Fire services, police units and plant inspectors need eyes over a site within minutes. They need a quadcopter drone with a stabilised camera under its nose, which can also carry a sensor or a dropped load under its belly. They buy it from a catalogue, so it must arrive complete, and a technician with hand tools must be able to service it.

One person takes it from the boot of a car and readies it without tools. No arm may come loose in flight or through a single accidental knock. Crews work beside steel tanks and masts, where a compass can't be trusted for heading. They change batteries between flights and don't want to wait for the electronics to restart.

The maker is a small precision-engineering shop. It can't make large moulds or dies, and two fitters assemble every aircraft.

| Need | Target or limit |
|---|---|
| Volume | 100 a year |
| Belly payload | 5 kg, on the users' plates: four M4 on 100 x 56 mm |
| Nose camera with its gimbal, exchangeable | up to 1.5 kg |
| Hover with camera, no belly payload | 0.9 h |
| Peak thrust | at least 1.4 times the weight with 5 kg aboard |
| Mass ready to fly, with camera | at most 12 kg |
| Packed for the car, propellers on | at most 1,150 x 500 x 600 mm |
| Camera movement | pan 140° each way; tilt from straight down to 25° up; horizon held level to 40° of roll |
| Battery change | flight controller, computer and radio stay on for 45 s |
| Supply | 44 V nominal, to suit the users' chargers |
| Weather | IP54 |

## Design

## Weight sets the rotors

I budget 8.8 kg with the camera. The pieces as drawn add up to about 10.1 kg, an estimate to be weighed, so I size with that. With 5 kg aboard the weight is 15.1 x 9.81 = 148 N, or 37 N a rotor. I ask 60 N peak of each rotor.

Ideal hover power falls as the propeller grows. Four 610 mm discs (0.292 m² each) need 580 W at 10.1 kg. At an assumed 60% overall efficiency, plus 45 W for electronics, that is 1.01 kW.

A 130 rpm/V motor gives 9.55/130 = 0.073 N m/A: 1.3 N m at 18 A continuous and 1.8 N m at 25 A peak. Hover with 5 kg takes about 1.1 N m, so direct drive is enough and no reducer is needed.

## Packing an aircraft 1.3 m across

The rotors stand 707 mm apart, so the open aircraft is 707 + 610 = 1,317 mm square.

| Choice | Alternative | Why it loses |
|---|---|---|
| 610 mm propellers | 457 mm | 580 x 610/457 = 774 W ideal; hover falls to about 39 min |
| Folding arms | Fixed arms | even with the blades folded, 707 + 84 = 791 mm is too wide for the boot |
| Fold pins leaning 15° | Upright pins | front and rear arms fold into the same space |
| Battery on the deck | Battery inside the body | the body is 38 mm deep and the cell block is 74 mm tall; each change would open a seal |
| Damped camera mount | Rigid mount | rotor vibration reaches the camera |

With the pins leaning, the front rotors fold 73 mm down and the rear ones 73 mm up. The front motors hang under their pods, which leaves the tops free for two satellite antennas. Their 707 mm spacing gives heading without a compass. The rear motors stand on top, with the radio aerials below.

## A fold that carries flight loads

Peak thrust bends the hinge with 60 N x 0.334 m = 20 N m. At the body it is 60 x 0.374 = 22 N m, about 400 N in the most loaded M4 fork screw.

Because the pin leans, thrust also tries to fold the rear arms: 60 x sin 15° x 0.334 = 5.2 N m. A roller on the lock lever holds this behind a tooth on the fork, 43 mm from the pin, with about 120 N. The roller rests just past the tooth's crest, so this load shuts the lever. Two stop screws take up the play. A sprung catch must be pressed before the lever lifts, so one knock can't free an arm.

Four nested disc springs press the hinge together with about 2,600 N. Their friction, estimated at 2.9 N m, holds a folded arm against its 1.8 N m of weight, even with the aircraft on its side.

Half of that friction drags at the pin as the arm folds, and a nut that backs off could free an arm in flight. So a keeper, a wide washer screwed to the fork, sits in a notch in the pin's head and stops it from turning. The 1.45 N m puts about 240 N on the washer's edge, 6 mm from the pin's axis, and its M3 screw takes this at about 50 MPa of shear. Nut and keeper screw have thread locker as well.

The arm tube is 30 x 28 mm carbon. At the socket's mouth thrust gives 60 x 287 = 17.2 N m on 639 mm³, or 27 MPa, where rolled carbon tube bears some 300. Strength would allow a thinner tube, but the bore also houses the leads' slack.

## Leads through a moving joint

Plug-in arms would need a 25 A connector at each joint. Instead, four leads wrap round a drum of 10.5 mm radius about the pin. A heat-set coil in the tube gives 84 mm of slack; a fold takes 35 mm. Rubber seals grip the leads in body and pod.

Leads from the belly cover have hairpins, so it can hang while it is plugged in.

## Changing the battery live

The pack is 12 cells in series and four in parallel: 20 Ah, 860 Wh. It slides on two T rails into a blind-mate plug, and a sprung pin latches it. Rubber buffers press it back against the pin. Peak current is about 102 A through a 120 A plug. A small hold-up pack feeds flight controller, computer and radio for 60 s.

## Keeping the camera still

Four dampers of 4 N/mm carry a 1 kg gimbal at √(16,000/1)/2π = 20 Hz, under half the rotors' 43 Hz at the budgeted mass. The gimbal plugs in as it is pushed onto its spigot, and three screws hold it.

Pan turns the most inertia, for which I allow 0.003 kg m². Reaching 180°/s in 0.1 s takes 0.09 N m; each motor gives 0.12 continuous and 0.25 peak. Each motor has its own bearing pair, and a ball bearing carries the camera's far side. Pan has a slip ring. Roll and tilt twist their leads, so both have hard stops.

## Standing on the ground

Four 20 x 18 mm carbon struts splay 17.5° to two skids. A 3 g landing at 15.1 kg puts 111 N on each strut, 83 mm to the side of its socket's mouth: 9.2 N m on 270 mm³, or 34 MPa against the same 300.

## Materials for a hundred a year

| Pieces | Material | Process and what it asks |
|---|---|---|
| Body, cowl, belly cover | 6061-T6 | milled; inside corners suit the cutters |
| Forks, arm sockets, levers, catches | 7075-T6 | milled; deep slots cut from open sides |
| Gimbal arms, hubs, camera back | 6061-T6 | milled |
| Motor seats, leg sockets, payload mount | 6061-T6 | turned; seats and mount then drilled in a jig |
| Fold pins, rollers | 420 stainless | turned, hardened, ground; the pin has wheel run-outs, and a notch milled while it is soft |
| Pods, battery shells, tray, bracket, camera shell, leg collars, skid tees, nose bezel, side panels, socket liners, cable lids | PA12 | printed from powder; play for scatter |
| Battery rails | acetal | milled |
| Light lenses, nose pane | acrylic | laser-cut, bent hot |
| Feet | EPDM | pressed in a small mould |
| Gasket, damping pad | foam | laser-cut |
| Propeller caps | 6061-T6 sheet | laser-cut |
| Lever and catch springs | 304 stainless | coiled from wire |
| Blade sleeves | 303 stainless | turned |
| Power and light boards | FR4 | etched, populated |

Motors, speed controllers, blades, carbon tubes, cells, other electronics, gimbal motors, dampers, connectors and fasteners are bought.

## Assembly and service

The rails, the nose and the boards under the deck go on the body first, then the forks. Each arm is bonded and fitted out on the bench, then pinned, the keeper screwed down and the lock set. The legs, the belly cover with its electronics, the damped mount, the gimbal, the battery and the propellers follow. The belly cover comes off with twelve screws, the gimbal with three, all by hex key. An arm's tube is bonded, so the arm is changed whole, which also takes an 8 mm spanner and a pin spanner.

To pack, the user turns the blades along the arms, swings the rear aerials out, then folds the rear arms before the front ones.

## Check against the brief

The model that follows doesn't yet have the larger pack and the lighter pieces that I ask for in the last paragraph. Both changes must be made before release. The hand-held radio control must also be chosen and supplied, so that the aircraft arrives complete.

| Target | Verdict |
|---|---|
| 100 a year | Not fully shown: the only mould is the small one for the feet, but the milling hours and the two fitters' hours must still be added up |
| 5 kg payload | Open: 1.1 N m against 1.3 continuous, and four M4 on 100 x 56 under the middle of the rotors, but the gimbal's pan arm turns 75 mm below the belly and reaches 3 mm past that middle. A deeper load needs the gimbal further forward, so the buyer must be asked for its depth. A socket for a sensor or release isn't in the model yet and must be added |
| 1.5 kg camera | To be tested: the mount then rides at 16 Hz |
| 0.9 h hover | Missed: 860 Wh / 1.01 kW = 51 min, and that empties the pack |
| 1.4 times weight | To be tested: 240/148 = 1.6 calculated |
| 12 kg | To be weighed: about 10.1 kg estimated |
| Packed size | Met: about 1,000 x 375 x 515 mm |
| Camera movement | Met: pan 160° each way, tilt 90° down and 30° up, roll 45° |
| 45 s battery change | Met: 60 s at 2.3 A takes 38 of the hold-up pack's 300 mAh |
| No tools, no single-knock release | Met: catch, then lever |
| Heading beside steel | To be tested |
| 44 V | Met for voltage: 12 cells in series, 50.4 V full; a charging lead with the pack's plug, and a pin for its latch sensor, must still be designed |
| IP54 | To be tested: the motors are open and rely on varnish and drains; the battery case has four open 2 mm drains, which need membranes if harmful dust gets in |

Three weak spots remain, and only the catch's play needs no change. The mass is about 15% over my budget, which costs the hover target. The pack must have five cells in parallel, not four, which adds 0.9 kg, and other pieces must lose at least 0.5 kg. With a tenth kept for landing, that gives 1,075 Wh x 0.9 / 1.07 kW = 54 min at about 10.5 kg: just the target, so a hover test must confirm it. Thrust with 5 kg is then 240/152 = 1.6 times the weight, but the case grows longer and the balance must be worked out anew. The closed pack runs warm with 5 kg aboard, at 44 A or 11 A a cell (9 A with five in parallel), so its temperature is monitored, and the flight controller must be set to fly the aircraft home in time to land before the cells reach their limit. A full flight with 5 kg on a hot day must show how soon that is, and so at what temperature it has to turn back. The catch has 0.3 mm of play, which lets the lever lift by about 1.5°, though not to the tooth's crest at about 3°.

design.py (build123d, millimetres) builds the pieces and their assembly, and ends with product, the parts list, where each made piece names the folder of its shop programs. Part 1 of 4:

FILE: design.py
"""The nose points to -y; +x is the aircraft's left."""
import functools
import math

from build123d import *


# Layout
DIAGONAL = 1000  # between opposite rotor axes
ARM_Z = 326  # plane of the four arms above the floor
ARM_ANGLE = 42  # of each arm from the cross axis
HINGE_TO_ROTOR = 334
HINGE_ROLL = 15  # the fold pins lean, so that front arms fold under and rear arms over each other
ROTOR_XY = DIAGONAL / 2 * math.sqrt(0.5)
CORNERS = {"front left": (1, -1), "front right": (-1, -1), "rear left": (1, 1), "rear right": (-1, 1)}
ROTOR_POSE = {"front left": 40, "front right": 124, "rear left": 127, "rear right": 48}  # heading of the blades

# Body, about the centre of the arm plane
BODY_BOTTOM, DECK_TOP, NOSE_TOP = -18, 20, 10
WALL, DECK_T, OVERHANG_T, DECK_CHAMFER = 2.5, 2, 4, 2
WAIST_X, DECK_X = 63, 78
CORNER_TO_ROTOR, CORNER_HALF, CORNER_T = 374, 19, 8  # faces that carry the hinge forks
NOSE_ROOT, NOSE_CORNER, NOSE_TIP_Y, STEP_Y = (55, -130), (53, -161), -171, -120.5
REAR_WALL, TAIL = (52, 122), (58, 156)
WINDOW_HALF = 44
CORNER_BREAK, EDGE_BREAK = 0.5, 0.3  # chamfers where a hand meets the body: on its upright corners, and on its level edges
CUTTER_R = 5.5  # upright inside corners of the body and its cover
GUIDE_X, GUIDE_W, GUIDE_L, GUIDE_H = 73, 2.5, 108, 4  # ridges along the deck's edges
BOSS_D, POST_D = 7, 11
BELLY_SCREWS = [(49.5, -143), (52.5, -121), (61.5, -73), (58.5, 0), (61.5, 73), (17, 117.5)]  # each also mirrored
COWL_SCREWS = [(38, -134), (30, -154)]  # each also mirrored; the front pair also holds the bezel
PLUG_Y, PLUG_SCREW_X, PLUG_SLOT = -127, 21, (28, 8)
LATCH_AT, LATCH_BOSS_D, LATCH_THREAD, LATCH_PIN_D, LATCH_EYE_D = (28, 144), 16, 15, 4, 4.8  # beside the socket's way, so that only the ramp meets the pin
PANEL_HALF, PANEL_X, PANEL_BOTTOM, PANEL_SCREW = 44, 80, -4, (68.5, 32)
RAIL_X, RAIL_W, RAIL_LIP, RAIL_H, RAIL_LIP_T, RAIL_ENDS = 45, 10, 4, 6, 3, (-98, 104)
RAIL_TAPER = (2, 14)  # of the rails' rear ends and the runners' front ends
END_STOP_X, END_STOP_SIZE, END_STOP_GAP = 60.5, (11, 6, 5.5), 1.5  # lugs on the deck that end the battery's slide; a warm case grows into the gap
BUFFER_D, BUFFER_L, BUFFER_SQUEEZE = 4, 14, 2  # press the battery back against its latch pin; drawn squeezed, 0.5 into the lugs
BUFFER_SEAT, BUFFER_ROOM = 2, 4.8  # each is glued over its seat only, and bulges in a wider bore
RAIL_SCREWS_Y, RAIL_BOSS_H, RAIL_THREAD, RAIL_SINK_D = (-85, -15, 86), 5.5, 5, 7.1

# Nose cowl
SKIRT_REAR, SKIRT_FRONT = 20, 14.5
RIDGE_Z, RIDGE_Y, RIDGE_X = 37, -126, 35
HUMP_MID, HUMP_FOOT = (-143, 28.5), (-163, 14)
FACET_FOOT_X, FACET_FRONT = 56, (-156, 21.5)
COWL_POCKETS, COWL_THREAD = [(31, -134, 32.5), (31, -144, 25), (22, -153, 19.5)], 5  # half width, front, top

# Belly cover
COVER_T, RIM_W, RIM_H, SCREW_PAD_D, GASKET_T, GASKET_W = 2, 0.8, 1.3, 5.6, 2, 3.5  # the sponge gasket is squeezed by 35%
TRAY_X, TRAY_ENDS, TRAY_BOTTOM, TRAY_T, TRAY_R = 54, (-54, 88), -34, 1.5, 14
HARD_POINT, HARD_POINT_THREAD, HARD_POINT_BOSS = (100, 56), 9, 8  # four M4 under the middle of the rotors, for payloads up to 5 kg
COVER_LAND = BODY_BOTTOM - RIM_H
COVER_UNDER = COVER_LAND - COVER_T
TRAY_FLOOR = TRAY_BOTTOM + TRAY_T

# Electronics: centre, hole pattern and height of the bosses
POWER_Y, POWER_SIZE, POWER_HOLES, POWER_BOSS, BOARD_T = -10, (100, 82), (88, 70), 6, 1.6
OUTLET_AT, INLET_AT = (41, 16), (7, 34)  # motor outlets and battery leads on the power board
FEED_Y, GIMBAL_FEED_X, GAUGE_FEED_X = 36, -24, 24.5  # its small sockets: two in front, the others in a row at the rear
FEEDS_X = {"radio": -32, "first": -21, "throttles": -7.5, "computer": 4.5, "second": 16, "hold-up": 30}
COMPUTER_Y, COMPUTER_HOLES, COMPUTER_BOSS = 75, (72, 54), 8
PAD_T, PAD_GAP = 1.5, 1.2  # thermal pads, free and fitted
GNSS_Y, GNSS_HOLES, GNSS_BOSS = -85, (36, 30), 6
RADIO_AT, RADIO_HOLES, RADIO_CAN, RADIO_PAD = (-6, 55), (52, 30), (44, 30, 8), (40, 28)
RADIO_BOSS = RADIO_CAN[2] + PAD_GAP  # the radio's can faces down, and the belly cover cools it through a thermal pad
RADIO_TOP = TRAY_FLOOR + RADIO_BOSS + BOARD_T
PILOT_Y, PILOT_SIZE, FOAM_T = 3, (39, 54, 16), 2
DOWN_LIDAR_AT, DOWN_CAMERA_AT = (-41, 103), (41, 103)  # behind the gimbal and a payload on the hard point
NOSE_CAMERA_Z, NOSE_LIDAR_X, SENSOR_BACK_Y = -4, -24, -163
PANE_HALF, PANE_Z, PANE_T = 41, (-15, 7), 1
LIDAR_PITCH, LIDAR_EYE_D, CAMERA_EYE_D = 11, 7.8, 14  # each lidar measures along one fixed beam, ahead or down
PRINTED_PLAY = 0.4  # across a sintered opening that takes a bought unit; the glue fills it
STUB_AT, VENT_AT = (43, 42), (39, 72)
PAYLOAD_LEADS = [(-1.1, 3), (1.7, 1.5)]  # x and diameter in the grommet: supply and Ethernet
BOSS_THREAD, POST_THREAD, CHIN_THREAD, CHIN_BOSS = 5.2, 6.5, 5.5, 6.5
RESERVE_Y, RESERVE_SIZE = 101, (56, 20, 13)

# Arm hinge: x along the arm from the fold pin, y toward the lever, z along the pin
FOLD_PIN, FOLD_PIN_D, KNUCKLE_R, EAR_R = (0, -14), 6, 7, 9.5
STOP_X, FLANGE_T, NECK_D, SPIGOT_D, SPIGOT_L, CABLE_BORE = -11, 5, 36, 18, 4, 14.25
LINER_D, LINER_WALL = 14, 1  # nylon tubes in which the leads slide
DRUM_R, SADDLE_X = 10.5, -6  # as the arm folds, the leads wrap round a drum about the pin, at 3.5 times their diameter
ARM_LEADS = [(-1.75, 1.8, 3.5), (-1.75, -1.8, 3.5), (1.5, 1.6, 3), (1, -1.6, 1.8)]  # y, z and diameter: plus, minus, throttle and light, coaxial
SEAL_SPREAD = 1.7  # they lie this much further apart in the seals
SLACK_R, SLACK_START, SLACK_PITCH, SLACK_TURNS = 9.5, 75, 50, 3  # they are heat-set as a coil in the tube, which gives 84 mm and draws back the 35 that a fold takes
STOP_SCREWS, STOP_PROUD, STOP_THREAD, STOP_KEY_D = [(14.5, -14.5), (14.5, 14.5)], 0.3, 10, 4.2  # set from outboard, until the lever takes 10 N at its tip to shut
FORK_PCD, FORK_GRIP, COUNTERBORE_D = 26, 8, 7.5  # four M4
NECK_POCKETS, ROOT_POCKETS = [(0, 13), (0, -13), (-13, 0)], [(0, 12.5), (0, -12.5), (12.5, 0)]  # drilled for lightness
DOWEL_AT, DOWEL_D, DOWEL_L, DOWEL_SEAT, DOWEL_DEPTH = (13.5, 0), 3, 8, 4.5, 5  # clocks the fork on the body
BLOCK_HALF, BLOCK_END, SLEEVE_END, TUBE_START = 18, 15, 47, 7
BUSH_D, BUSH_L, BUSH_FLANGE_D, BUSH_FLANGE_T = 8, 6, 12, 1
# The pin's nut draws four nested disc springs onto the bushes with 2600 N, and their friction of 2.9 N m holds the folded arm
# The arm drags at the pin as it folds, so a keeper stops the pin's head, and the nut is set with thread locker, with primer
DISCS, DISC_T, DISC_FREE, DISC_H, SHIM_T, PIN_HEAD_D = 4, 0.7, 1, 0.78, 1, 13
KEEPER_OUT, KEEPER_D, KEEPER_T, KEEPER_PLAY = 9.2, 9, 0.8, 0.1  # a wide washer on the fork, this far inboard of the pin, in a notch in its head
EAR_IN, EAR_PLAY, EAR_OUT, KNOB_D, KNOB_TOP = BLOCK_HALF + BUSH_FLANGE_T, 0.5, 24.5, 17, 30
LEVER_PIN, LEVER_PIN_D, ROLLER_PIN, ROLLER_PIN_D, ROLLER_D = (32, 29), 4, (8, 29), 3, 6
RUN, LEAD_IN = 0.03, 0.4  # reamed over size for a pivot or a bonded pin; chamfer of a bore's mouth
LUG_HALF, LUG_PLAY, LUG_R, PAD_HALF, PAD_Y, PAD_START, SMALL_R = 3, 0.2, 4, 6, 19.5, 19, 1.6
LEVER_HALF, HANDLE_HALF, LEVER_NOSE_R, LEVER_STEP_X, LEVER_TIP_X, LEVER_OUT = 8.5, 5, 4, 46, 92, 36
LEVER_ROOF, ROOF_ENDS, LEVER_WINDOW = 33.5, (20.2, 54.8), (33, 46.5)  # inside of the lever's back, and the opening for the catch
TOOTH_Y, TOOTH_R, TOOTH_FACE_R, TOOTH_LEAN = 25.4, 1, 10, 2.5  # the roller rests just past the crest of the tooth, so that the arm's load shuts the lever
HOOK_END, RAMP_X, RAMP_ANGLE = 18, 13, 30  # as the arm is spread, the ramp lifts the lever over the tooth
CATCH_PIN, CATCH_HUB_R, LIP, LIP_ANGLE, CATCH_BITE = (43.5, 31.5), 2.75, (41.5, 23.2), 20, 1.5  # the safety catch hooks under the lug's lip
CATCH_PLAY, CATCH_HEEL = 0.3, PAD_Y + 0.8  # under the lip, and the hook's underside; within this play the roller stays past the tooth's crest
SPRING_SEAT, SPRING_PLAY = 1, 0.3  # depth and play of the springs' pockets
LEVER_SPRING = {"x": 24, "from": PAD_Y - 2, "outer": 5.9, "wire": 0.9, "coils": 10, "free": 22}  # shuts the lever with 0.2 N m
CATCH_SPRING = {"x": 48.6, "from": 25, "outer": 3, "wire": 0.4, "coils": 11, "free": 12.5}  # 3.5 N
FOLD_RANGE, LEVER_RANGE, CATCH_RANGE = 129.5, 17, 16
ROOT_X, SPRING_TOP = STOP_X + STOP_PROUD, LEVER_ROOF + SPRING_SEAT
HEAD_UNDER = EAR_IN + SHIM_T + (DISCS - 1) * DISC_T + DISC_H
TUBE_D, TUBE_WALL, GLUE_GAP, TUBE_END = 30, 1, 0.1, -37  # the tube ends this far from the rotor axis
CROSS_PIN_D, CROSS_PIN_L, CROSS_PIN_ROOT, CROSS_PIN_POD = 3, 6, 32, -58
NECK_START = HINGE_TO_ROTOR - CORNER_TO_ROTOR

# Motor pods: x outward along the arm, z along the rotor axis toward the motor
POD_D, POD_WALL, POD_RIM, POD_MOUTH, POD_BLEND = 68, 3, 20, -79, 4
POD_SEAL_X = TUBE_END + CORNER_T - SPIGOT_L  # seat of the seal that grips the leads
FRONT_POD_END, FRONT_POD_SHOULDER, FRONT_POD_FLAT_D, REAR_POD_END = -29, -22.5, 42, -24
SEAT_FACE, SEAT_FLOOR, SEAT_BACK, SEAT_BORE, SEAT_SINK_D = 22, 4, 12, 53, 9.2
SEAT_SCREW_Z, SEAT_SCREW_ANGLES = 15.5, (60, 120, 240, 300)
LIGHT_Z, LIGHT_H, LIGHT_T, LIGHT_ANGLE = -13.5, 6.5, 2, 47
LIGHT_BOARD_X, LIGHT_BOARD, LIGHT_LEADS = 21, (36, 10), 14.5
ESC_SIZE, ESC_SCREWS, ESC_EAR_T, PHASE_HOLE_AT, PHASE_HOLE_D = (40, 26, 9), [(-23, 0), (23, 0)], 2.5, (0, 20), 8.2
ANTENNA_D, ANTENNA_H, ANTENNA_PCD = 33, 55, 20
ORING_BORE, ORING_CORD, ORING_GROOVE = 26, 1.5, (2.1, 1.15)  # under the antenna, squeezed by 23%
AERIAL_AT, AERIAL_PIVOT, AERIAL_D, AERIAL_L, AERIAL_LEAN = -10, 10, 13.5, 97, 15

# Motor and propeller: z from the motor's mounting face
MOTOR_D, MOTOR_H, MOTOR_PCD, PROP_PCD, PILOT_D = 84, 27, 36, 20, 10
STATOR_D, STATOR_Z, STATOR_H, SLOTS, POLES, SHAFT_D = 72, 7.5, 12, 36, 42, 8
MOTOR_BEARINGS_Z, MOTOR_SHOULDER_D = (4, 16), 14.4  # two 688, 8 x 16 x 5; the shoulder between their outer rings takes the thrust
PROP_D, PIVOT_R, HUB_W, HUB_T, HUB_GAP, HUB_CAP_T = 610, 28, 26, 4.5, 9.2, 2.5
ROOT_R, ROOT_T, SLEEVE_D, SLEEVE_BORE, WASHER_T = 8, 7, 8, 4.2, 1.6  # each blade pulls with 630 N at full speed
BLADE_Z = HUB_T + WASHER_T + ROOT_T / 2
# radius, leading edge, trailing edge, pitch angle, thickness
BLADE_ROWS = [(44, 8, -8, 0, 6.5), (52, 8.5, -10, 8, 6), (64, 9, -18, 16, 5.5), (82, 9, -30, 20, 5), (110, 9.5, -37, 18, 4.5), (142, 9.5, -35, 15, 4),
              (178, 9.5, -30, 13, 3.5), (215, 9, -24, 11, 3), (250, 8.5, -17.5, 9, 2.4), (285, 7, -10.5, 8, 1.8), (PROP_D / 2, 5, -6, 7, 1.2)]

# Landing gear: z up along the strut from its seat on the body
LEG_Y, LEG_SPLAY, LEG_SEAT_Z, LEG_LUG_W, LEG_THREAD = 58, 17.5, 317, 26, 12
SKID_X, SKID_Z, SKID_D, SKID_L, STRUT_D = 171, 15, 16, 488, 20
SOCKET_D, SOCKET_L, SOCKET_FLOOR, STRUT_TOP = 24, 40, 6, -14
COLLAR_D, COLLAR_TOP, COLLAR_BOTTOM, COLLAR_SLIT = 36, -20, -55, 1.5
COLLAR_SCREW, COLLAR_GRIP, SOCKET_GROOVE = (12.8, -31), 10, (22.2, 4)  # the pinch screw runs in the socket's groove, so that the leg can't slide off
TEE_D, TEE_H, TEE_RUN_D, TEE_RUN_L, TEE_FLOOR = 26, 43, 22, 44, 10
FOOT_D, FOOT_NECK_D, FOOT_DEPTH, FOOT_TIP, FOOT_WIDEST = 30, 21, 26, 8, -3
LEG_SEAT_X = SKID_X - (LEG_SEAT_Z - SKID_Z) * math.tan(math.radians(LEG_SPLAY))
LEG_L = (LEG_SEAT_Z - SKID_Z) / math.cos(math.radians(LEG_SPLAY))

# Battery: z from the underside of its floor
BATTERY_Z = ARM_Z + DECK_TOP + RAIL_H
BATTERY_X, BATTERY_FRONT, BATTERY_REAR, BATTERY_H, BATTERY_R = 71.5, -114, 120, 87, 7
CASE_WALL, CASE_FLOOR, CAP_SEAM, LID_SEAM, LID_UNDER, LID_CHAMFER, FOOT_CHAMFER = 2.5, 2, -102, 80, 82.5, 6.5, 3
CAP_SCREW_X, CAP_SCREWS_Z, CAP_GRIP, LID_SCREW_X, LID_SCREW_Y, REAR_SCREW_Z = 63.5, (16, 70), 2.5, 27, -107, 75
POCKET_COLUMNS, POCKET_ROWS, POCKET_L, POCKET_DEPTH = [(-42, 22), (0, 42), (42, 22)], (-28, 18, 64), 36, 2.5
HANDLE_X, HANDLE_CHEEK = 68, 6
HANDLE_SIDE = [(118, 4), (124, 4), (156, 36), (156, 54), (150, 60), (118, 62)]
SIDE_RECESS = [(-56, 19), (58, 19), (80, 42), (76, 71), (-38, 71), (-70, 44)]  # shallow relief in each flank
CELL_D, CELL_H, CELL_PITCH, CELL_GRID, CELLS_Y = 21.2, 74, 22.2, (6, 8), 17  # 12S4P of 21700 cells
CELL_PLUG_X, CELL_PLUG = 28, (14, 10, 12)  # keyed plugs at the block's front
BMS_Z, BMS_HOLES, BMS_BOSS, BUTTON_Z = 42, (88, 36), 8, 25
SOCKET_Z, SOCKET_SIZE, BLADES_X = 1.5, (38, 9), (-15, -9, -3, 3, 9, 15)
CELL_SCREWS = [(i * CELL_PITCH, j * CELL_PITCH) for i in (-1, 1) for j in (-3, 0, 2)]  # uneven, so that the block fits one way only
SOCKET_HOOD, PLUG_GAP = 18, 2  # the floor's trough for the socket's leads; the plug's face stands clear, so that it takes no push
SENSOR_D, SENSOR_L, SENSOR_Z, SENSOR_LEAD_Z = 4, 12, -1.4, 19  # sees the latch pin in its eye
DRAINS = [(-62, -80), (62, -80), (-62, 111), (62, 111)]

# Gimbal: about the point where its pan and roll axes meet
GIMBAL_Y, GIMBAL_Z = -95, 136
CHIN_X, CHIN_ENDS, CHIN_BOTTOM, CHIN_WALL, CHIN_GRIP = 42, (-152, -57), -40, 2.5, 3.5
CHIN_SCREWS = [(34, -137), (34, -67)]  # each also mirrored
DAMPER_D, DAMPER_H, DAMPER_PCD, DAMPER_PLATE = 10, 10, 54, 2.5  # soft and hollow: the gimbal rides at 20 Hz, under half the rotors' 43
MOUNT_D, MOUNT_T, MOUNT_SPIGOT_D, MOUNT_BORE, MOUNT_L, MOUNT_SCREW_Z, MOUNT_SINK_D = 64, 3, 28, 18, 36, -24, 6.9
PORT_D, PORT_DEPTH, PORT_L, PORT_FLANGE = 10, 6, 9, (13, 5)  # the payload's connector, which mates as the bracket is pushed on
PEG, PEG_R, PEG_L = 6, 29, 24  # stops the roll at 65 degrees, so that a hand can't twist the cable off
TILT_RANGE, TILT_OVERRUN = (-90, 30), 15  # the tilt stops this far beyond its range, for the same reason
TILT_STOP_R, TILT_STOP_T, TILT_STOP_BITE = 20, 4, 5  # a curved rib on the camera's side, whose ends meet the yoke
SLIP_RING, SLIP_RING_STUB = (7.9, 1, 12.5), (4, -4)  # in the pan motor's shaft: diameters and ends
SPIDER_NECK_D, SPIDER_TOP, SPIDER_HUB_D, SPIDER_REACH, SPIDER_ANGLE, SPIDER_W, SPIDER_T, SPIDER_DROP = 35, 44, 50, 88, 38, 26, 6, 11
GM_D, GM_H, GM_PCD, GM_BORE, GM_SOCKET_R = 44, 20, 19, 8, 13.5  # gimbal motors, with a socket in the stator's face
PAN_FACE, ROLL_FACE, TILT_FACE, TILT_Y = 81, 69, 46, -10  # the tilt axis passes through the camera's centre of mass
GIMBAL_ARM_T, GIMBAL_HUB_D, YOKE_W, ELBOW_R = 8, 26, 16, 16
WAY_W, WAY_DEPTH, WAY_SLOT, WAY_CUTTER_D, WAY_LID_T = 8, 4.5, 14, 25, 1  # the cable lies in a groove under a lid
WAY_RUN_OUT = (2, 10)  # the cutter's centre stops so far from the rotor's and the stator's axis
CAMERA_X, CAMERA_Z, CAMERA_FRONT, CAMERA_SEAM, CAMERA_REAR, CAMERA_R, CAMERA_WALL = 40, 39, -63, 27, 40, 11, 2.2
LENS_AT, LENS_D, LENS_RING_D, LENS_OUT = (-15, -16), 37, 44, 6
FINDER_AT, FINDER_D, THERMAL_AT, THERMAL_PANE = (-14, 20), 17, (21, 2), (20, 42)
CAMERA_SCREWS, CAMERA_GRIP, CAMERA_DOTS = [(-22, 32), (22, 32), (22, -32)], 3, (60, 58)
BACK_WALL, BACK_T, FINS, FIN_PITCH, FIN_T, FIN_H, FIN_L = 1.6, 2, 10, 7, 1.6, 7, 54  # the camera's back is its heat sink
HEAT_POST, ENCODER_AT, ENCODER_SIZE = 18, (17, 7), (36, 36, 7)
TRUNNION_SEAT = 13.03  # reamed for a 624 bearing, 4 x 13 x 5, which is glued in
ACCESS_D = 4.5  # plugged holes through which the driver reaches the tilt motor's screws
ZOOM_SIZE, ZOOM_L, ZOOM_SCREW_Y, HUMP_Y, HUMP_H = 36, 70, -10, -20, 10

PITCH = {2.5: 0.45, 3: 0.5, 4: 0.7, 5: 0.8, 6: 1}
PILOT_HOLE = 2.2  # for 2.9 mm tapping screws in nylon
MIN_Z = (Align.CENTER, Align.CENTER, Align.MIN)
MAX_Z = (Align.CENTER, Align.CENTER, Align.MAX)
CUT = Mode.SUBTRACT


def sin(degrees):
    return math.sin(math.radians(degrees))


def cos(degrees):
    return math.cos(math.radians(degrees))


def tan(degrees):
    return math.tan(math.radians(degrees))


def both_sides(points):
    """Points of the left side, then their mirror images in the opposite order."""
    return [*points, *((-x, y) for x, y in reversed(points))]


def pattern(size, centre=(0, 0)):
    """The four corners of a rectangular hole pattern."""
    return [(centre[0] + i * size[0] / 2, centre[1] + j * size[1] / 2) for j in (-1, 1) for i in (-1, 1)]


def ring(diameter, count, start=0):
    return [(diameter / 2 * cos(start + 360 * k / count), diameter / 2 * sin(start + 360 * k / count)) for k in range(count)]


def arm_point(back, aside, sy):
    """A point of the left side in plan: so far back from a rotor along its arm, and so far aside toward the lever."""
    return ROTOR_XY - back * cos(ARM_ANGLE) - aside * sin(ARM_ANGLE), sy * (ROTOR_XY - back * sin(ARM_ANGLE) + aside * cos(ARM_ANGLE))


def pod_plane(sx, sy):
    return Plane((sx * ROTOR_XY, sy * ROTOR_XY, ARM_Z), x_dir=(sx * cos(ARM_ANGLE), sy * sin(ARM_ANGLE), 0), z_dir=(0, 0, sy))


def hinge_plane(sx, sy, height=ARM_Z):
    along = pod_plane(sx, sy).x_dir
    lever = Vector(-sx * sin(ARM_ANGLE) * cos(HINGE_ROLL), sy * cos(ARM_ANGLE) * cos(HINGE_ROLL), -sy * sin(HINGE_ROLL))
    return Plane(Vector(sx * ROTOR_XY, sy * ROTOR_XY, height) - along * HINGE_TO_ROTOR, x_dir=along, z_dir=along.cross(lever))


def leg_plane(sx, sy, drop=0):
    """At a leg's seat: z up along the strut, x outboard."""
    return Plane((sx * LEG_SEAT_X, sy * LEG_Y, LEG_SEAT_Z - drop), x_dir=(sx * cos(LEG_SPLAY), 0, sin(LEG_SPLAY)), z_dir=(-sx * sin(LEG_SPLAY), 0, cos(LEG_SPLAY)))


def across(y):
    """A sketch plane square to y, whose coordinates are x and z. Its normal is -y."""
    return Plane.XZ.offset(-y)


def rod(diameter, z0, z1, places=((0, 0),), plane=Plane.XY):
    """Round bosses or holes from z0 to z1, at places in a plane."""
    return [(plane * Solid.make_cylinder(diameter / 2, abs(z1 - z0), Plane((x, y, min(z0, z1))))) for x, y in places]


def tapped(thread, depth, places=((0, 0),), plane=Plane.XY):
    """Blind threads along a plane's normal, with the core drilled two pitches deeper."""
    return rod(thread, 0, depth, places, plane) + rod(thread - PITCH[thread], depth, depth + 2 * PITCH[thread], places, plane)


def lead_in(diameter, plane, places=((0, 0),)):
    """Chamfers at the mouths of bores that go into a face against its normal."""
    return [plane * Solid.make_cone(diameter / 2 - 0.1, diameter / 2 + LEAD_IN, LEAD_IN + 0.1, Plane((x, y, -LEAD_IN - 0.1))) for x, y in places]


def turned(profile):
    """The half section (radius, z) of a piece that is round about z."""
    with BuildSketch(Plane.XZ) as section:
        Polygon(*profile, align=None)
    return section.sketch


def regrown(sketch, radius):
    """A positive radius rounds a sketch's inside corners, a negative one its outside corners."""
    with BuildSketch() as grown:
        add(sketch)
        offset(amount=radius)
        offset(amount=-radius)
    return grown.sketch


# ---------------------------------------------------------------- body
@functools.cache
def body_plan():
    """The lower outline: a narrow waist, four stubs for the arms and the nose."""
    waist_y = ROTOR_XY - (ROTOR_XY - WAIST_X) * sin(ARM_ANGLE) / cos(ARM_ANGLE) - CORNER_HALF / cos(ARM_ANGLE)
    side = [NOSE_CORNER, NOSE_ROOT, arm_point(CORNER_TO_ROTOR, CORNER_HALF, -1), arm_point(CORNER_TO_ROTOR, -CORNER_HALF, -1), (WAIST_X, -waist_y),
            (WAIST_X, waist_y), arm_point(CORNER_TO_ROTOR, -CORNER_HALF, 1), arm_point(CORNER_TO_ROTOR, CORNER_HALF, 1), REAR_WALL]
    with BuildSketch() as plan:
        with BuildLine():
            sides = Polyline(*both_sides(side))
            ThreePointArc(sides @ 1, (0, NOSE_TIP_Y), sides @ 0)
        make_face()
        fillet(plan.vertices().group_by(Axis.Y)[0], 4)
        fillet([v for v in plan.vertices() if abs(abs(v.X) - WAIST_X) < 0.01 or abs(v.Y - NOSE_ROOT[1]) < 0.01], 12)
    return plan.sketch


@functools.cache
def cavity_plan():
    with BuildSketch() as plan:
        add(body_plan())
        offset(amount=-WALL)
        for sx, sy in CORNERS.values():
            x, y = arm_point(CORNER_TO_ROTOR, 0, sy)
            with Locations((sx * x, y)):
                Rectangle(2 * CORNER_T, 2 * CORNER_HALF + 2, rotation=sx * sy * ARM_ANGLE, mode=CUT)  # metal for the forks' screws
        with Locations((0, NOSE_TIP_Y)):
            Rectangle(2 * WINDOW_HALF, 44)
        with Locations(both_sides(BELLY_SCREWS)):
            Circle(POST_D / 2, mode=CUT)
    return regrown(plan.sketch, -CUTTER_R)


def deck_bosses():
    """The boards that hang under the deck: their holes, and the height of their bosses' faces."""
    return [(pattern(holes, (0, y)), DECK_TOP - DECK_T - boss) for holes, y, boss in ((POWER_HOLES, POWER_Y, POWER_BOSS), (COMPUTER_HOLES, COMPUTER_Y, COMPUTER_BOSS), (GNSS_HOLES, GNSS_Y, GNSS_BOSS))]


def rail_screws():
    return both_sides([(RAIL_X, y) for y in RAIL_SCREWS_Y])


def end_stops():
    return both_sides([(END_STOP_X, RAIL_ENDS[0] - END_STOP_GAP - END_STOP_SIZE[1] / 2)])


def ahead_of(y):
    with BuildSketch() as half:
        with Locations((0, y)):
            Rectangle(300, 100, align=(Align.CENTER, Align.MAX))
    return half.sketch


def make_body():
    ceiling, nose_ceiling = DECK_TOP - DECK_T, NOSE_TOP - DECK_T
    legs = [leg_plane(sx, sy, ARM_Z) for sx, sy in CORNERS.values()]
    with BuildSketch() as deck:
        add(body_plan())
        Rectangle(2 * DECK_X, 2 * 90)
        Polygon(*both_sides([(TAIL[0] + 3, 110), TAIL]), align=None)
        fillet(deck.vertices().group_by(Axis.Y)[-1], 10)
        add(ahead_of(STEP_Y), mode=CUT)
    with BuildSketch() as lugs:
        add(body_plan())
        with Locations((0, -LEG_Y), (0, LEG_Y)):
            Rectangle(2 * (LEG_SEAT_X + SOCKET_D / 2 + 1), LEG_LUG_W)
    with BuildSketch() as bay:
        add(cavity_plan())
        add(ahead_of(STEP_Y + DECK_CHAMFER + WALL), mode=CUT)
    with BuildPart() as body:
        with BuildSketch(Plane.XY.offset(DECK_TOP - OVERHANG_T)):
            add(regrown(deck.sketch, CUTTER_R))
        extrude(amount=OVERHANG_T)
        chamfer(body.faces().sort_by(Axis.Z)[-1].edges(), DECK_CHAMFER)
        with BuildSketch(Plane.XY.offset(BODY_BOTTOM)):
            add(regrown(lugs.sketch, CUTTER_R))
        extrude(amount=DECK_TOP - OVERHANG_T - BODY_BOTTOM)
        with BuildSketch(Plane.XY.offset(NOSE_TOP)):
            add(ahead_of(STEP_Y))
        extrude(amount=DECK_TOP, mode=CUT)  # seat of the cowl
        with BuildSketch(Plane.XY.offset(DECK_TOP)):
            with Locations((-GUIDE_X, 0), (GUIDE_X, 0)):
                SlotOverall(GUIDE_L, GUIDE_W, rotation=90)
        extrude(amount=GUIDE_H)
        with BuildSketch(Plane.XY.offset(DECK_TOP)):
            with Locations(end_stops()):
                RectangleRounded(*END_STOP_SIZE[:2], 1.5)
        extrude(amount=END_STOP_SIZE[2])
        add(rod(LATCH_BOSS_D, DECK_TOP - LATCH_THREAD, DECK_TOP - 1, [LATCH_AT]))
        with BuildSketch(Plane.XY.offset(BODY_BOTTOM)):
            add(cavity_plan())
        extrude(amount=nose_ceiling - BODY_BOTTOM, mode=CUT)
        with BuildSketch(Plane.XY.offset(nose_ceiling)):
            add(regrown(bay.sketch, -CUTTER_R + 0.2))
        extrude(amount=ceiling - nose_ceiling, mode=CUT)
        for places, face in deck_bosses():
            add(rod(BOSS_D, face, ceiling, places))
            add(tapped(3, BOSS_THREAD, places, Plane.XY.offset(face)), mode=CUT)
        add(rod(BOSS_D, ceiling - RAIL_BOSS_H, ceiling, rail_screws()))
        add(tapped(3, RAIL_THREAD, [(x, -y) for x, y in rail_screws()], Plane((0, 0, DECK_TOP), x_dir=(1, 0, 0), z_dir=(0, 0, -1))), mode=CUT)  # blind, to keep the rain out
        with BuildSketch(Plane.XY.offset(NOSE_TOP)):
            with Locations((0, PLUG_Y)):
                SlotOverall(*PLUG_SLOT)  # way of the battery leads
        extrude(amount=-DECK_T, mode=CUT)
        for leg in legs:
            with BuildSketch(leg):
                Circle(SOCKET_D / 2 + 0.1)
                with Locations((10, 0)):
                    RectangleRounded(30, LEG_LUG_W + 7, 3.5)
            extrude(amount=-20, mode=CUT)  # seat of the leg socket
            with BuildSketch(leg):
                with Locations((SOCKET_D / 2 + 0.5 + 10, 0)):
                    Rectangle(20, LEG_LUG_W + 4)
                with Locations([(SOCKET_D / 2 + 0.5, k * LEG_LUG_W / 2) for k in (-1, 1)]):
                    RegularPolygon(CORNER_BREAK, 4)
            extrude(amount=32, mode=CUT)  # the lug's face leans with the strut
            add(tapped(6, LEG_THREAD, plane=leg), mode=CUT)
        for sx, sy in CORNERS.values():
            x, y = arm_point(CORNER_TO_ROTOR, -CORNER_HALF, sy)
            with BuildSketch(Plane.XY.offset(BODY_BOTTOM)):
                with Locations((sx * x, y)):
                    RegularPolygon(CORNER_BREAK, 4, rotation=sx * sy * ARM_ANGLE)
            extrude(amount=DECK_TOP - BODY_BOTTOM, mode=CUT)  # the stub's outer corner
            face = corner_face(sx, sy)
            add(rod(SPIGOT_D, -CORNER_T - 1, 1, plane=face) + rod(4, -CORNER_T - 4, 1, ring(FORK_PCD, 4, 45), face) + lead_in(SPIGOT_D, face), mode=CUT)
            add(rod(DOWEL_D + RUN, -DOWEL_SEAT, 0, [DOWEL_AT], face), mode=CUT)
        add(tapped(3, POST_THREAD, both_sides(BELLY_SCREWS), Plane.XY.offset(BODY_BOTTOM)), mode=CUT)
        add(rod(3.4, nose_ceiling, NOSE_TOP, both_sides([*COWL_SCREWS, (PLUG_SCREW_X, PLUG_Y)])), mode=CUT)
        add(rod(3.4, DECK_TOP - OVERHANG_T, DECK_TOP, pattern([2 * v for v in PANEL_SCREW])), mode=CUT)
        add(rod(8, DECK_TOP - LATCH_THREAD, DECK_TOP, [LATCH_AT]), mode=CUT)
    return body.part


def corner_face(sx, sy):
    """The face that carries a fork, in the body's coordinates; its normal points out along the arm."""
    hinge = hinge_plane(sx, sy, 0)
    return Plane(hinge.origin + hinge.x_dir * NECK_START, x_dir=hinge.y_dir, z_dir=hinge.x_dir)


def make_nose_cowl():
    rear = STEP_Y - 0.2
    brim_plane = Plane((0, rear, SKIRT_REAR), z_dir=(0, SKIRT_FRONT - SKIRT_REAR, rear - NOSE_TIP_Y))
    with BuildPart() as hump:
        with BuildSketch(Plane.YZ):
            with BuildLine():
                slope = ThreePointArc((RIDGE_Y, RIDGE_Z), HUMP_MID, HUMP_FOOT)
                Polyline(slope @ 1, (rear, HUMP_FOOT[1]), (rear, RIDGE_Z), slope @ 0)
            make_face()
        extrude(amount=FACET_FOOT_X + 10, both=True)
        for side in (1, -1):
            top, foot, front = Vector(side * RIDGE_X, rear, RIDGE_Z + 1), Vector(side * FACET_FOOT_X, rear, SKIRT_REAR), Vector(side * RIDGE_X, *FACET_FRONT)
            split(bisect_by=Plane(top, z_dir=(foot - top).cross(front - top) * side), keep=Keep.TOP)
    with BuildPart() as cowl:
        with BuildSketch(Plane.XY.offset(NOSE_TOP)):
            add(body_plan())
            add(ahead_of(rear), mode=Mode.INTERSECT)
        blank = extrude(amount=RIDGE_Z - NOSE_TOP)
        split(bisect_by=brim_plane, keep=Keep.BOTTOM)
        chamfer([e for e in cowl.faces().sort_by(Axis.Z)[-1].edges() if e.center().Y < rear - 0.1], DECK_CHAMFER)
        add(hump.part & blank)
        brim = max(cowl.faces().filter_by(brim_plane), key=lambda face: face.area)
        fillet([e for e in brim.edges() if e.length > 40 and abs(e.center().X) < 50 and e.center().Y > HUMP_FOOT[0]], 3)
        for half_width, front, top in COWL_POCKETS:  # room for the battery plug
            with BuildSketch(Plane.XY.offset(NOSE_TOP)):
                with Locations((0, front)):
                    RectangleRounded(2 * half_width, 40, 3.5, align=(Align.CENTER, Align.MIN))
            extrude(amount=top - NOSE_TOP, mode=CUT)
        add(tapped(3, COWL_THREAD, both_sides(COWL_SCREWS), Plane.XY.offset(NOSE_TOP)), mode=CUT)
    return cowl.part


NOSE_R = (NOSE_CORNER[0] ** 2 + (NOSE_CORNER[1] - NOSE_TIP_Y) ** 2) / (2 * (NOSE_CORNER[1] - NOSE_TIP_Y))


def nose_pane(play):
    """The dark pane, or with play its recess in the bezel."""
    with BuildPart() as pane:
        with Locations((0, NOSE_TIP_Y + NOSE_R, 0)):
            Cylinder(NOSE_R + play, 60)
            Cylinder(NOSE_R - PANE_T, 60, mode=CUT)
        with BuildSketch(across(NOSE_TIP_Y)):
            with Locations((0, sum(PANE_Z) / 2)):
                RectangleRounded(2 * (PANE_HALF + play), PANE_Z[1] - PANE_Z[0] + 2 * play, 3)
        extrude(amount=15, both=True, mode=Mode.INTERSECT)
    return pane.part


def make_nose_pane():
    with BuildPart() as pane:
        add(nose_pane(0))
        add(rod(CAMERA_EYE_D + 0.5, 150, 175, [(0, NOSE_CAMERA_Z)], Plane.XZ), mode=CUT)
    return pane.part


def make_nose_bezel():
    top, front_screws = NOSE_TOP - DECK_T, both_sides(COWL_SCREWS[1:])
    with BuildSketch() as plan:
        add(body_plan())
        with Locations((0, NOSE_TIP_Y)):
            Rectangle(2 * WINDOW_HALF - 0.4, 2 * 22, mode=Mode.INTERSECT)
    with BuildPart() as bezel:
        with BuildSketch(Plane.XY.offset(BODY_BOTTOM)):
            add(plan.sketch)
        extrude(amount=top - BODY_BOTTOM)
        with BuildSketch(Plane.XY.offset(BODY_BOTTOM)):
            with Locations((0, 3)):
                add(body_plan())
            add(ahead_of(SENSOR_BACK_Y), mode=CUT)
        extrude(amount=top - BODY_BOTTOM - 2, mode=CUT)  # leaves the curved wall and a flange on top
        add(rod(CAMERA_EYE_D + 0.2, 150, 175, [(0, NOSE_CAMERA_Z)], Plane.XZ), mode=CUT)
        add(rod(LIDAR_EYE_D + PRINTED_PLAY, 150, 175, [(NOSE_LIDAR_X + k * LIDAR_PITCH / 2, NOSE_CAMERA_Z) for k in (-1, 1)], Plane.XZ), mode=CUT)
        add(nose_pane(0.2), mode=CUT)
        add(rod(3.4, top - 2, top, front_screws), mode=CUT)
    return bezel.part


def make_side_panel():
    """The left one, in the body's coordinates."""
    under, x0 = DECK_TOP - OVERHANG_T, WAIST_X + 2.5
    with BuildPart() as panel:
        with BuildSketch(Plane.XZ):
            Polygon((x0, under - 2), (DECK_X - 0.5, under - 2), (DECK_X - 0.5, PANEL_BOTTOM + 2), (x0 + 3, PANEL_BOTTOM + 2), (x0 + 3, PANEL_BOTTOM), (PANEL_X - 1.5, PANEL_BOTTOM),
                    (PANEL_X, PANEL_BOTTOM + 1.5), (PANEL_X, under + 1.5), (DECK_X + 0.2, under + 2.5), (DECK_X + 0.2, under), (x0, under), align=None)
        extrude(amount=PANEL_HALF, both=True)
        with Locations((x0, -PANEL_HALF, 0), (x0, PANEL_HALF, 0)):
            Cylinder(7, 3 * under, mode=CUT)  # clears the roots of the leg lugs
        screws = [(PANEL_SCREW[0], k * PANEL_SCREW[1]) for k in (-1, 1)]
        add(rod(6.5, under - 10, under, screws))
        add(rod(PILOT_HOLE, under - 10, under, screws), mode=CUT)
        with BuildSketch(Plane.YZ.offset(PANEL_X)):
            with Locations((-20, 5), (22, 5)):
                SlotOverall(20, 1.2, rotation=125)
        extrude(amount=-0.6, mode=CUT)
    return panel.part


def make_belly_cover():
    tray_y, tray_l = sum(TRAY_ENDS) / 2, TRAY_ENDS[1] - TRAY_ENDS[0]
    chin, radio = both_sides(CHIN_SCREWS), pattern(RADIO_HOLES, RADIO_AT)
    with BuildSketch() as room:
        with Locations((0, tray_y)):
            RectangleRounded(2 * (TRAY_X - TRAY_T), tray_l - 2 * TRAY_T, TRAY_R - TRAY_T)
        with Locations(pattern(HARD_POINT)):
            Circle(HARD_POINT_BOSS / 2, mode=CUT)
    with BuildPart() as cover:
        with BuildSketch(Plane.XY.offset(TRAY_BOTTOM)):
            with Locations((0, tray_y)):
                RectangleRounded(2 * TRAY_X, tray_l, TRAY_R)
        extrude(amount=COVER_UNDER - TRAY_BOTTOM)
        chamfer(cover.edges().group_by(Axis.Z)[0], 1)
        with BuildSketch(Plane.XY.offset(COVER_UNDER)):
            add(body_plan())
        extrude(amount=BODY_BOTTOM - COVER_UNDER)
        with BuildSketch(Plane.XY.offset(COVER_LAND)):
            add(gasket_outline(0))
        extrude(amount=RIM_H, mode=CUT)  # the rim and the screws' pads bear on the body
        with BuildSketch(Plane.XY.offset(TRAY_FLOOR)):
            add(regrown(room.sketch, -CUTTER_R))
        extrude(amount=COVER_LAND - TRAY_FLOOR, mode=CUT)
        add(tapped(4, HARD_POINT_THREAD, pattern(HARD_POINT), Plane.XY.offset(TRAY_BOTTOM)), mode=CUT)
        add(rod(BOSS_D, COVER_LAND, COVER_LAND + CHIN_BOSS, chin) + rod(BOSS_D, TRAY_FLOOR, TRAY_FLOOR + RADIO_BOSS, radio))
        add(tapped(3, CHIN_THREAD, chin, Plane.XY.offset(COVER_UNDER)), mode=CUT)
        add(tapped(3, BOSS_THREAD, [(x, -y) for x, y in radio], Plane((0, 0, TRAY_FLOOR + RADIO_BOSS), x_dir=(1, 0, 0), z_dir=(0, 0, -1))), mode=CUT)
        add(rod(3.4, COVER_UNDER, BODY_BOTTOM, both_sides(BELLY_SCREWS)), mode=CUT)
        for places, diameter in belly_openings():
            add(rod(diameter, TRAY_BOTTOM, BODY_BOTTOM, places), mode=CUT)
    return cover.part


def belly_openings():
    """Places and diameters: lidar and gimbal grommet, downward camera, aerial and vent."""
    eyes = [(DOWN_LIDAR_AT[0] + k * LIDAR_PITCH / 2, DOWN_LIDAR_AT[1]) for k in (-1, 1)]
    return [([*eyes, (0, GIMBAL_Y)], LIDAR_EYE_D + 0.2), ([DOWN_CAMERA_AT], CAMERA_EYE_D + 0.25), ([STUB_AT, VENT_AT], 6.2)]


def gasket_outline(play, corner=3.2):
    """It passes inboard of the screws, so that their holes lie outside the seal."""
    with BuildSketch() as outline:
        add(body_plan())
        offset(amount=-RIM_W - play - corner)
        with Locations(both_sides(BELLY_SCREWS)):
            Circle(SCREW_PAD_D / 2 + play + corner, mode=CUT)
        offset(amount=corner)
    return outline.sketch


def make_belly_gasket():
    with BuildSketch() as inside:
        add(body_plan())
        offset(amount=-RIM_W - GASKET_W)
        with Locations(both_sides(BELLY_SCREWS)):
            Circle(POST_D / 2 + 0.5, mode=CUT)
    with BuildPart() as gasket:
        with BuildSketch():
            add(gasket_outline(0.2))
            add(regrown(inside.sketch, -2), mode=CUT)
        extrude(amount=GASKET_T)
    return gasket.part


def make_battery_rail():
    """A T section, about its own centre line, standing on z = 0. Stem and lips taper toward the rear, to lead the runners in."""
    (front, rear), (taper, length) = RAIL_ENDS, RAIL_TAPER
    with BuildPart() as rail:
        for half, short, z0, z1 in ((RAIL_W / 2, 1, 0, RAIL_H - RAIL_LIP_T), (RAIL_W / 2 + RAIL_LIP, 0, RAIL_H - RAIL_LIP_T, RAIL_H)):
            with BuildSketch(Plane.XY.offset(z0)) as plan:
                Polygon(*both_sides([(half, front + short), (half, rear - length), (half - taper, rear - short)]), align=None)
                fillet(plan.vertices().group_by(Axis.Y)[0] + plan.vertices().group_by(Axis.Y)[-1], half - taper - 0.5)
            extrude(amount=z1 - z0)
        with Locations([(0, y, RAIL_H) for y in RAIL_SCREWS_Y]):
            CounterSinkHole(1.7, RAIL_SINK_D / 2, counter_sink_angle=90)
    return rail.part


# ---------------------------------------------------------------- arm hinge
def hook_plan():
    (rx, ry), back = ROLLER_PIN, STOP_X - FLANGE_T
    reach, groove = TOOTH_FACE_R + ROLLER_D / 2, ry + ROLLER_D / 2 + 0.3
    cx, cy = rx + reach * cos(TOOTH_LEAN), ry - reach * sin(TOOTH_LEAN)
    root, tip = ((cx - math.sqrt(TOOTH_FACE_R ** 2 - (y - cy) ** 2), y) for y in (groove, TOOTH_Y))
    nose = (HOOK_END, TOOTH_Y + (HOOK_END - RAMP_X) * tan(RAMP_ANGLE))
    with BuildSketch() as hook:
        with BuildLine():
            RadiusArc(tip, root, TOOTH_FACE_R)
            Polyline(tip, (RAMP_X, TOOTH_Y), nose, (HOOK_END - 3, LEVER_OUT), (STOP_X + 2, LEVER_OUT), (back, LEVER_OUT - 9), (back, 0), (STOP_X, 0), (STOP_X, groove), root)
        make_face()
        fillet([v for v in hook.vertices() if abs(v.Y - groove) < 0.01], ROLLER_D / 2 - 0.4)
        fillet(hook.vertices().sort_by_distance(tip)[0], TOOTH_R)
    return hook.sketch


def make_hinge_fork():
    back, py, hook = STOP_X - FLANGE_T, FOLD_PIN[1], hook_plan()
    upper, lower = Plane((*FOLD_PIN, KNOB_TOP)), Plane((*FOLD_PIN, -KNOB_TOP), z_dir=(0, 0, -1))
    with BuildPart() as fork:
        with BuildSketch():
            Polygon((back, py - KNUCKLE_R), (STOP_X, py - KNUCKLE_R), (STOP_X, BLOCK_HALF + 1), (back, BLOCK_HALF + 1), align=None)
        extrude(amount=BLOCK_HALF + 0.5, both=True)  # flange with the stop face
        with BuildSketch():
            flanks = [(EAR_R * cos(a), py + EAR_R * sin(a)) for a in (-102, 87)]
            Polygon((back, py - KNUCKLE_R), (STOP_X, py - KNUCKLE_R), *flanks, (STOP_X, py + 10), (back, py + 10), align=None)
            with Locations(FOLD_PIN):
                Circle(EAR_R)
        extrude(amount=EAR_OUT, both=True)
        with Locations((STOP_X, py, EAR_PLAY / 2)):
            Box(30, 30, 2 * EAR_IN + EAR_PLAY, align=(Align.MIN, Align.CENTER, Align.CENTER), mode=CUT)
        add(rod(KNOB_D, EAR_OUT, KNOB_TOP, [FOLD_PIN]) + rod(KNOB_D, -KNOB_TOP, -EAR_OUT, [FOLD_PIN]))
        chamfer(fork.edges().group_by(Axis.Z)[0] + fork.edges().group_by(Axis.Z)[-1], 1)
        extrude(hook, amount=LUG_HALF, both=True)
        with BuildSketch():
            add(hook)
            with Locations((ROLLER_PIN[0] - LEVER_NOSE_R - 1.5, 0)):
                Rectangle(40, 100, align=(Align.MIN, Align.CENTER), mode=CUT)
        extrude(amount=LEVER_HALF, both=True)  # the hook's root is as high as the lever
        add(rod(NECK_D, NECK_START, back, plane=Plane.YZ) + rod(SPIGOT_D - 0.03, NECK_START - SPIGOT_L, NECK_START, plane=Plane.YZ))
        chamfer(fork.edges().group_by(Axis.X)[0], 0.4)
        screws = ring(FORK_PCD, 4, 45)
        add(rod(CABLE_BORE, NECK_START - SPIGOT_L, STOP_X, plane=Plane.YZ) + rod(4.5, NECK_START, STOP_X, screws, Plane.YZ), mode=CUT)
        add(rod(COUNTERBORE_D, NECK_START + FORK_GRIP, STOP_X, screws + NECK_POCKETS, Plane.YZ), mode=CUT)
        add(rod(DOWEL_D + RUN, NECK_START, NECK_START + DOWEL_DEPTH, [DOWEL_AT], Plane.YZ), mode=CUT)
        add(rod(PIN_HEAD_D, EAR_IN, KNOB_TOP, [FOLD_PIN]) + lead_in(PIN_HEAD_D, upper), mode=CUT)  # the springs go in through the bore of the pin's head
        add(rod(FOLD_PIN_D, -KNOB_TOP, 0, [FOLD_PIN]) + rod(PIN_HEAD_D, -KNOB_TOP, -EAR_OUT, [FOLD_PIN]) + lead_in(PIN_HEAD_D, lower), mode=CUT)
        keeper = [(FOLD_PIN[0] - KEEPER_OUT, py)]
        add(rod(3, EAR_IN, EAR_OUT, keeper) + rod(KEEPER_D + 2 * KEEPER_PLAY, EAR_OUT, KNOB_TOP, keeper), mode=CUT)  # thread and seat of the pin's keeper
    return fork.part


def spring_pocket(spring, y0, y1):
    return rod(spring["outer"] + SPRING_PLAY, -y0, -y1, [(spring["x"], 0)], Plane.XZ)

def make_arm_socket():
    (px, py), (lx, ly), (nx, ny) = FOLD_PIN, LEVER_PIN, LIP
    with BuildPart() as socket:
        with BuildSketch():
            Polygon((ROOT_X, BLOCK_HALF), (ROOT_X, py + 5), (px - 5, py - 4.9), (px + 2, py - 6.7), (px + 10, -BLOCK_HALF), (BLOCK_END, -BLOCK_HALF), (BLOCK_END, BLOCK_HALF), align=None)
            with Locations(FOLD_PIN):
                Circle(KNUCKLE_R)
        extrude(amount=BLOCK_HALF, both=True)
        with BuildSketch(Plane.YZ.offset(BLOCK_END)) as sleeve:
            Circle(BLOCK_HALF - 0.25)
            Rectangle(PAD_Y, 2 * PAD_HALF, align=(Align.MIN, Align.CENTER))
            fillet([v for v in sleeve.vertices() if 0 < v.X < PAD_Y - 1], 3.1)
        extrude(amount=SLEEVE_END - BLOCK_END)
        with BuildSketch() as lug:
            notch = nx - 5
            Polygon((lx - LUG_R - 3, PAD_Y - 1), (nx, PAD_Y - 1), (nx, PAD_Y), (notch, PAD_Y), (notch, ny + (nx - notch) * tan(LIP_ANGLE)), LIP, (nx, ny + 4.5),
                    (lx + LUG_R * cos(57), ly + LUG_R * sin(57)), (lx - LUG_R, ly), (lx - LUG_R, PAD_Y), (lx - LUG_R - 3, PAD_Y), align=None)
            fillet([v for v in lug.vertices() if v.Y < ly and min(abs(v.X - notch), abs(v.X - lx + LUG_R)) < 0.01], SMALL_R)
            with Locations(LEVER_PIN):
                Circle(LUG_R)
        extrude(amount=LUG_HALF, both=True)  # carries the lever, and has the lip for its catch
        with BuildSketch():
            with Locations((PAD_START, BLOCK_HALF)):
                RectangleRounded(20, 20, 3.1, align=(Align.MAX, Align.MIN))
        extrude(amount=BLOCK_HALF, both=True, mode=CUT)  # room for the lever's nose
        add(rod(TUBE_D + 2 * GLUE_GAP, TUBE_START, SLEEVE_END, plane=Plane.YZ) + rod(CABLE_BORE, ROOT_X, TUBE_START, plane=Plane.YZ), mode=CUT)
        with Locations((SADDLE_X, 0, 0)):
            Box(10, 30, CABLE_BORE, align=(Align.MAX, Align.MAX, Align.CENTER), mode=CUT)  # seat of the liner's saddle
        add(rod(BUSH_D, -BLOCK_HALF, BLOCK_HALF, [FOLD_PIN]) + rod(LEVER_PIN_D + RUN, -LUG_HALF, LUG_HALF, [LEVER_PIN]), mode=CUT)
        add(rod(CROSS_PIN_D, 0, BLOCK_HALF, [(CROSS_PIN_ROOT, 0)], Plane.XZ) + spring_pocket(LEVER_SPRING, LEVER_SPRING["from"], ly), mode=CUT)
        add(rod(COUNTERBORE_D, ROOT_X, TUBE_START - 2, ROOT_POCKETS, Plane.YZ), mode=CUT)
        add(rod(4, ROOT_X, BLOCK_END, STOP_SCREWS, Plane.YZ) + rod(STOP_KEY_D, ROOT_X + STOP_THREAD, BLOCK_END, STOP_SCREWS, Plane.YZ), mode=CUT)
        add(lead_in(TUBE_D + 2 * GLUE_GAP, Plane.YZ.offset(SLEEVE_END)) + lead_in(BUSH_D, Plane((*FOLD_PIN, BLOCK_HALF))) + lead_in(BUSH_D, Plane((*FOLD_PIN, -BLOCK_HALF), z_dir=(0, 0, -1))), mode=CUT)
    return socket.part


def make_socket_liner():
    """A tube through the socket's root, whose floor is the drum that the leads wrap round."""
    start, py, half = ROOT_X + 0.1, FOLD_PIN[1], LINER_D / 2
    with BuildSketch() as drum:
        with Locations(FOLD_PIN):
            Circle(DRUM_R)
    with BuildPart() as way:
        add(rod(LINER_D - 2 * LINER_WALL, STOP_X, TUBE_START, plane=Plane.YZ))
        with Locations((SADDLE_X, 0, 0)):
            Box(10, 30, LINER_D - 4, align=(Align.MAX, Align.MAX, Align.CENTER))
        extrude(drum.sketch, amount=half, both=True, mode=CUT)
    with BuildPart() as liner:
        with BuildSketch():
            add(drum.sketch)
            Polygon((start, py), (0, py), (0, 0), (start, 0), align=None)
            with Locations((SADDLE_X, 0)):
                Rectangle(20, 60, align=(Align.MIN, Align.CENTER), mode=CUT)
        extrude(amount=half, both=True)  # saddle
        add(rod(LINER_D, start, TUBE_START, plane=Plane.YZ))
        add(way.part, mode=CUT)
    return liner.part


def make_lock_lever():
    (lx, ly), (rx, ry), slot = LEVER_PIN, ROLLER_PIN, 2 * (LUG_HALF + LUG_PLAY)
    with BuildSketch() as plan:
        Polygon((rx, ry - LEVER_NOSE_R), (lx - 4, ly - 5), (LEVER_STEP_X - 6, ly - 5), (LEVER_STEP_X - 3, PAD_Y), (LEVER_STEP_X, PAD_Y), (LEVER_STEP_X + 10, ly - 4), (LEVER_TIP_X - 12, ly - 4),
                (LEVER_TIP_X, ly - 1), (LEVER_TIP_X, ly + 4), (LEVER_TIP_X - 14, ly + 3), (ROOF_ENDS[1] + 7, ly + 3), (ROOF_ENDS[1] - 1, LEVER_OUT), (ROOF_ENDS[0] - 3, LEVER_OUT),
                (rx, ry + LEVER_NOSE_R), align=None)
        fillet(plan.vertices().group_by(Axis.X)[-1], 2)
        with Locations(ROLLER_PIN):
            Circle(LEVER_NOSE_R)
    outline = regrown(plan.sketch, 4)
    with BuildPart() as lever:
        extrude(outline, amount=LEVER_HALF, both=True)
        with Locations((LEVER_STEP_X, ly, HANDLE_HALF + 5), (LEVER_STEP_X, ly, -HANDLE_HALF - 5)):
            Box(60, 30, 10, align=(Align.MIN, Align.CENTER, Align.CENTER), mode=CUT)
        for (x0, x1), y, corner in (((-5, ROOF_ENDS[1]), LEVER_ROOF, slot / 2 - 0.6), ((-5, ROOF_ENDS[0]), LEVER_OUT, SMALL_R), (LEVER_WINDOW, LEVER_OUT, SMALL_R)):
            with BuildSketch(Plane.XZ):
                with Locations((x0, 0)):
                    RectangleRounded(x1 - x0, slot, corner, align=(Align.MIN, Align.CENTER))
            extrude(amount=-y, mode=CUT)  # the cheeks straddle hook, lug and catch
        add(spring_pocket(LEVER_SPRING, ly, SPRING_TOP) + spring_pocket(CATCH_SPRING, ly, SPRING_TOP), mode=CUT)
        add(rod(LEVER_PIN_D + RUN, -LEVER_HALF, LEVER_HALF, [LEVER_PIN]) + rod(ROLLER_PIN_D + RUN, -LEVER_HALF, LEVER_HALF, [ROLLER_PIN, CATCH_PIN]), mode=CUT)
    return lever.part


def make_safety_catch():
    """A thumb presses its pad, in the lever's back, before the lever can be lifted."""
    (cx, cy), (nx, ny), pad, ledge = CATCH_PIN, LIP, LEVER_WINDOW[0] + 2.5, CATCH_SPRING["from"] + SPRING_SEAT
    bite, tail, side, under = ny - CATCH_PLAY, CATCH_SPRING["x"] + 2.2, cx + CATCH_HUB_R, LEVER_ROOF + 0.7  # the pad's underside stops on the lug
    with BuildPart() as catch:
        with BuildSketch() as plan:
            Polygon((nx - CATCH_BITE, bite + CATCH_BITE * tan(LIP_ANGLE)), (nx - CATCH_BITE, bite - 0.3), (nx + 0.3, CATCH_HEEL), (cx + 1.5, CATCH_HEEL), (tail, ledge - 3), (tail, ledge),
                    (side, ledge), (side, cy), (cx + 0.5, LEVER_OUT + 1), (pad + 0.5, LEVER_OUT + 1), (pad, LEVER_OUT), (pad, under), (cx - CATCH_HUB_R, under),
                    (cx - CATCH_HUB_R, cy - 1), (nx, ny + 4.5), (nx, bite), align=None)
            fillet([plan.vertices().sort_by_distance(at)[0] for at in ((side, ledge), (cx - CATCH_HUB_R, under))], SMALL_R)
            with Locations(Pos(nx, bite) * Rot(0, 0, -LIP_ANGLE) * Pos(SMALL_R, 0)):
                RectangleRounded(8, 2 * SMALL_R + 0.1, SMALL_R, align=(Align.MAX, Align.MIN), mode=CUT)  # throat
            with Locations(CATCH_PIN):
                Circle((ROLLER_PIN_D + RUN) / 2, mode=CUT)
        extrude(amount=LUG_HALF, both=True)
        add(spring_pocket(CATCH_SPRING, CATCH_SPRING["from"], cy), mode=CUT)
    return catch.part


def make_spring(spring):
    return make_ring(spring["outer"] - 2 * spring["wire"], spring["outer"], SPRING_TOP - spring["from"])


def make_lock_roller():
    with BuildPart() as roller:
        Cylinder(ROLLER_D / 2, 2 * LUG_HALF)
        chamfer(roller.edges().filter_by(GeomType.CIRCLE), 0.3)
        Hole((ROLLER_PIN_D + RUN) / 2)
    return roller.part


SHANK_R, PIN_HEAD_R, PIN_TOP, PIN_SHOULDER, PIN_TIP = FOLD_PIN_D / 2 - 0.01, PIN_HEAD_D / 2 - 0.015, KNOB_TOP - 0.3, 0.8 - EAR_OUT, -EAR_OUT - 8.5
PIN_THREAD, PIN_RELIEFS = 5, [(HEAD_UNDER, 5.6, 0.8), (PIN_SHOULDER, 3.9, 1.5)]  # top, diameter and width: the grinding wheel and the threading tool run out there
SPANNER_HOLES, SPANNER_D, SPANNER_DEPTH = [(0, -3.5), (0, 3.5)], 2.5, 3


def make_fold_pin():
    r = PIN_THREAD / 2
    with BuildPart() as pin:
        revolve(turned([(0, PIN_TOP), (PIN_HEAD_R - 0.5, PIN_TOP), (PIN_HEAD_R, PIN_TOP - 0.5), (PIN_HEAD_R, HEAD_UNDER), (SHANK_R, HEAD_UNDER), (SHANK_R, PIN_SHOULDER + 0.4),
                        (SHANK_R - 0.4, PIN_SHOULDER), (r, PIN_SHOULDER), (r, PIN_TIP + 0.5), (r - 0.5, PIN_TIP), (0, PIN_TIP)]), Axis.Z)
        for top, diameter, width in PIN_RELIEFS:
            revolve(turned([(diameter / 2, top), (PIN_HEAD_R, top), (PIN_HEAD_R, top - width), (diameter / 2, top - width)]), Axis.Z, mode=CUT)
        add(rod(SPANNER_D, PIN_TOP - SPANNER_DEPTH, PIN_TOP, SPANNER_HOLES), mode=CUT)  # hold it while the nut is turned
        add(rod(KEEPER_D + 2 * KEEPER_PLAY, EAR_OUT - 0.3, KNOB_TOP, [(-KEEPER_OUT, 0)]), mode=CUT)  # notch for the keeper
    return pin.part


def make_arm_tube(side):
    """In the hinge's coordinates. The cross pins' holes make a left and a right tube."""
    with BuildPart() as tube:
        with BuildSketch(Plane.YZ.offset(TUBE_START)):
            Circle(TUBE_D / 2)
            Circle(TUBE_D / 2 - TUBE_WALL, mode=CUT)
        extrude(amount=HINGE_TO_ROTOR + TUBE_END - TUBE_START)
        add(rod(CROSS_PIN_D, 0, TUBE_D, [(CROSS_PIN_ROOT, 0)], Plane.XZ), mode=CUT)
        add(rod(CROSS_PIN_D, 0, TUBE_D, plane=Plane((HINGE_TO_ROTOR + CROSS_PIN_POD, 0, 0), z_dir=(0, -sin(HINGE_ROLL), side * cos(HINGE_ROLL)))), mode=CUT)
    return tube.part


# ---------------------------------------------------------------- motor pods
def radial(angle, z):
    """A plane on the z axis whose normal points outward at that angle."""
    return Plane((0, 0, z), x_dir=(0, 0, 1), z_dir=(cos(angle), sin(angle), 0))
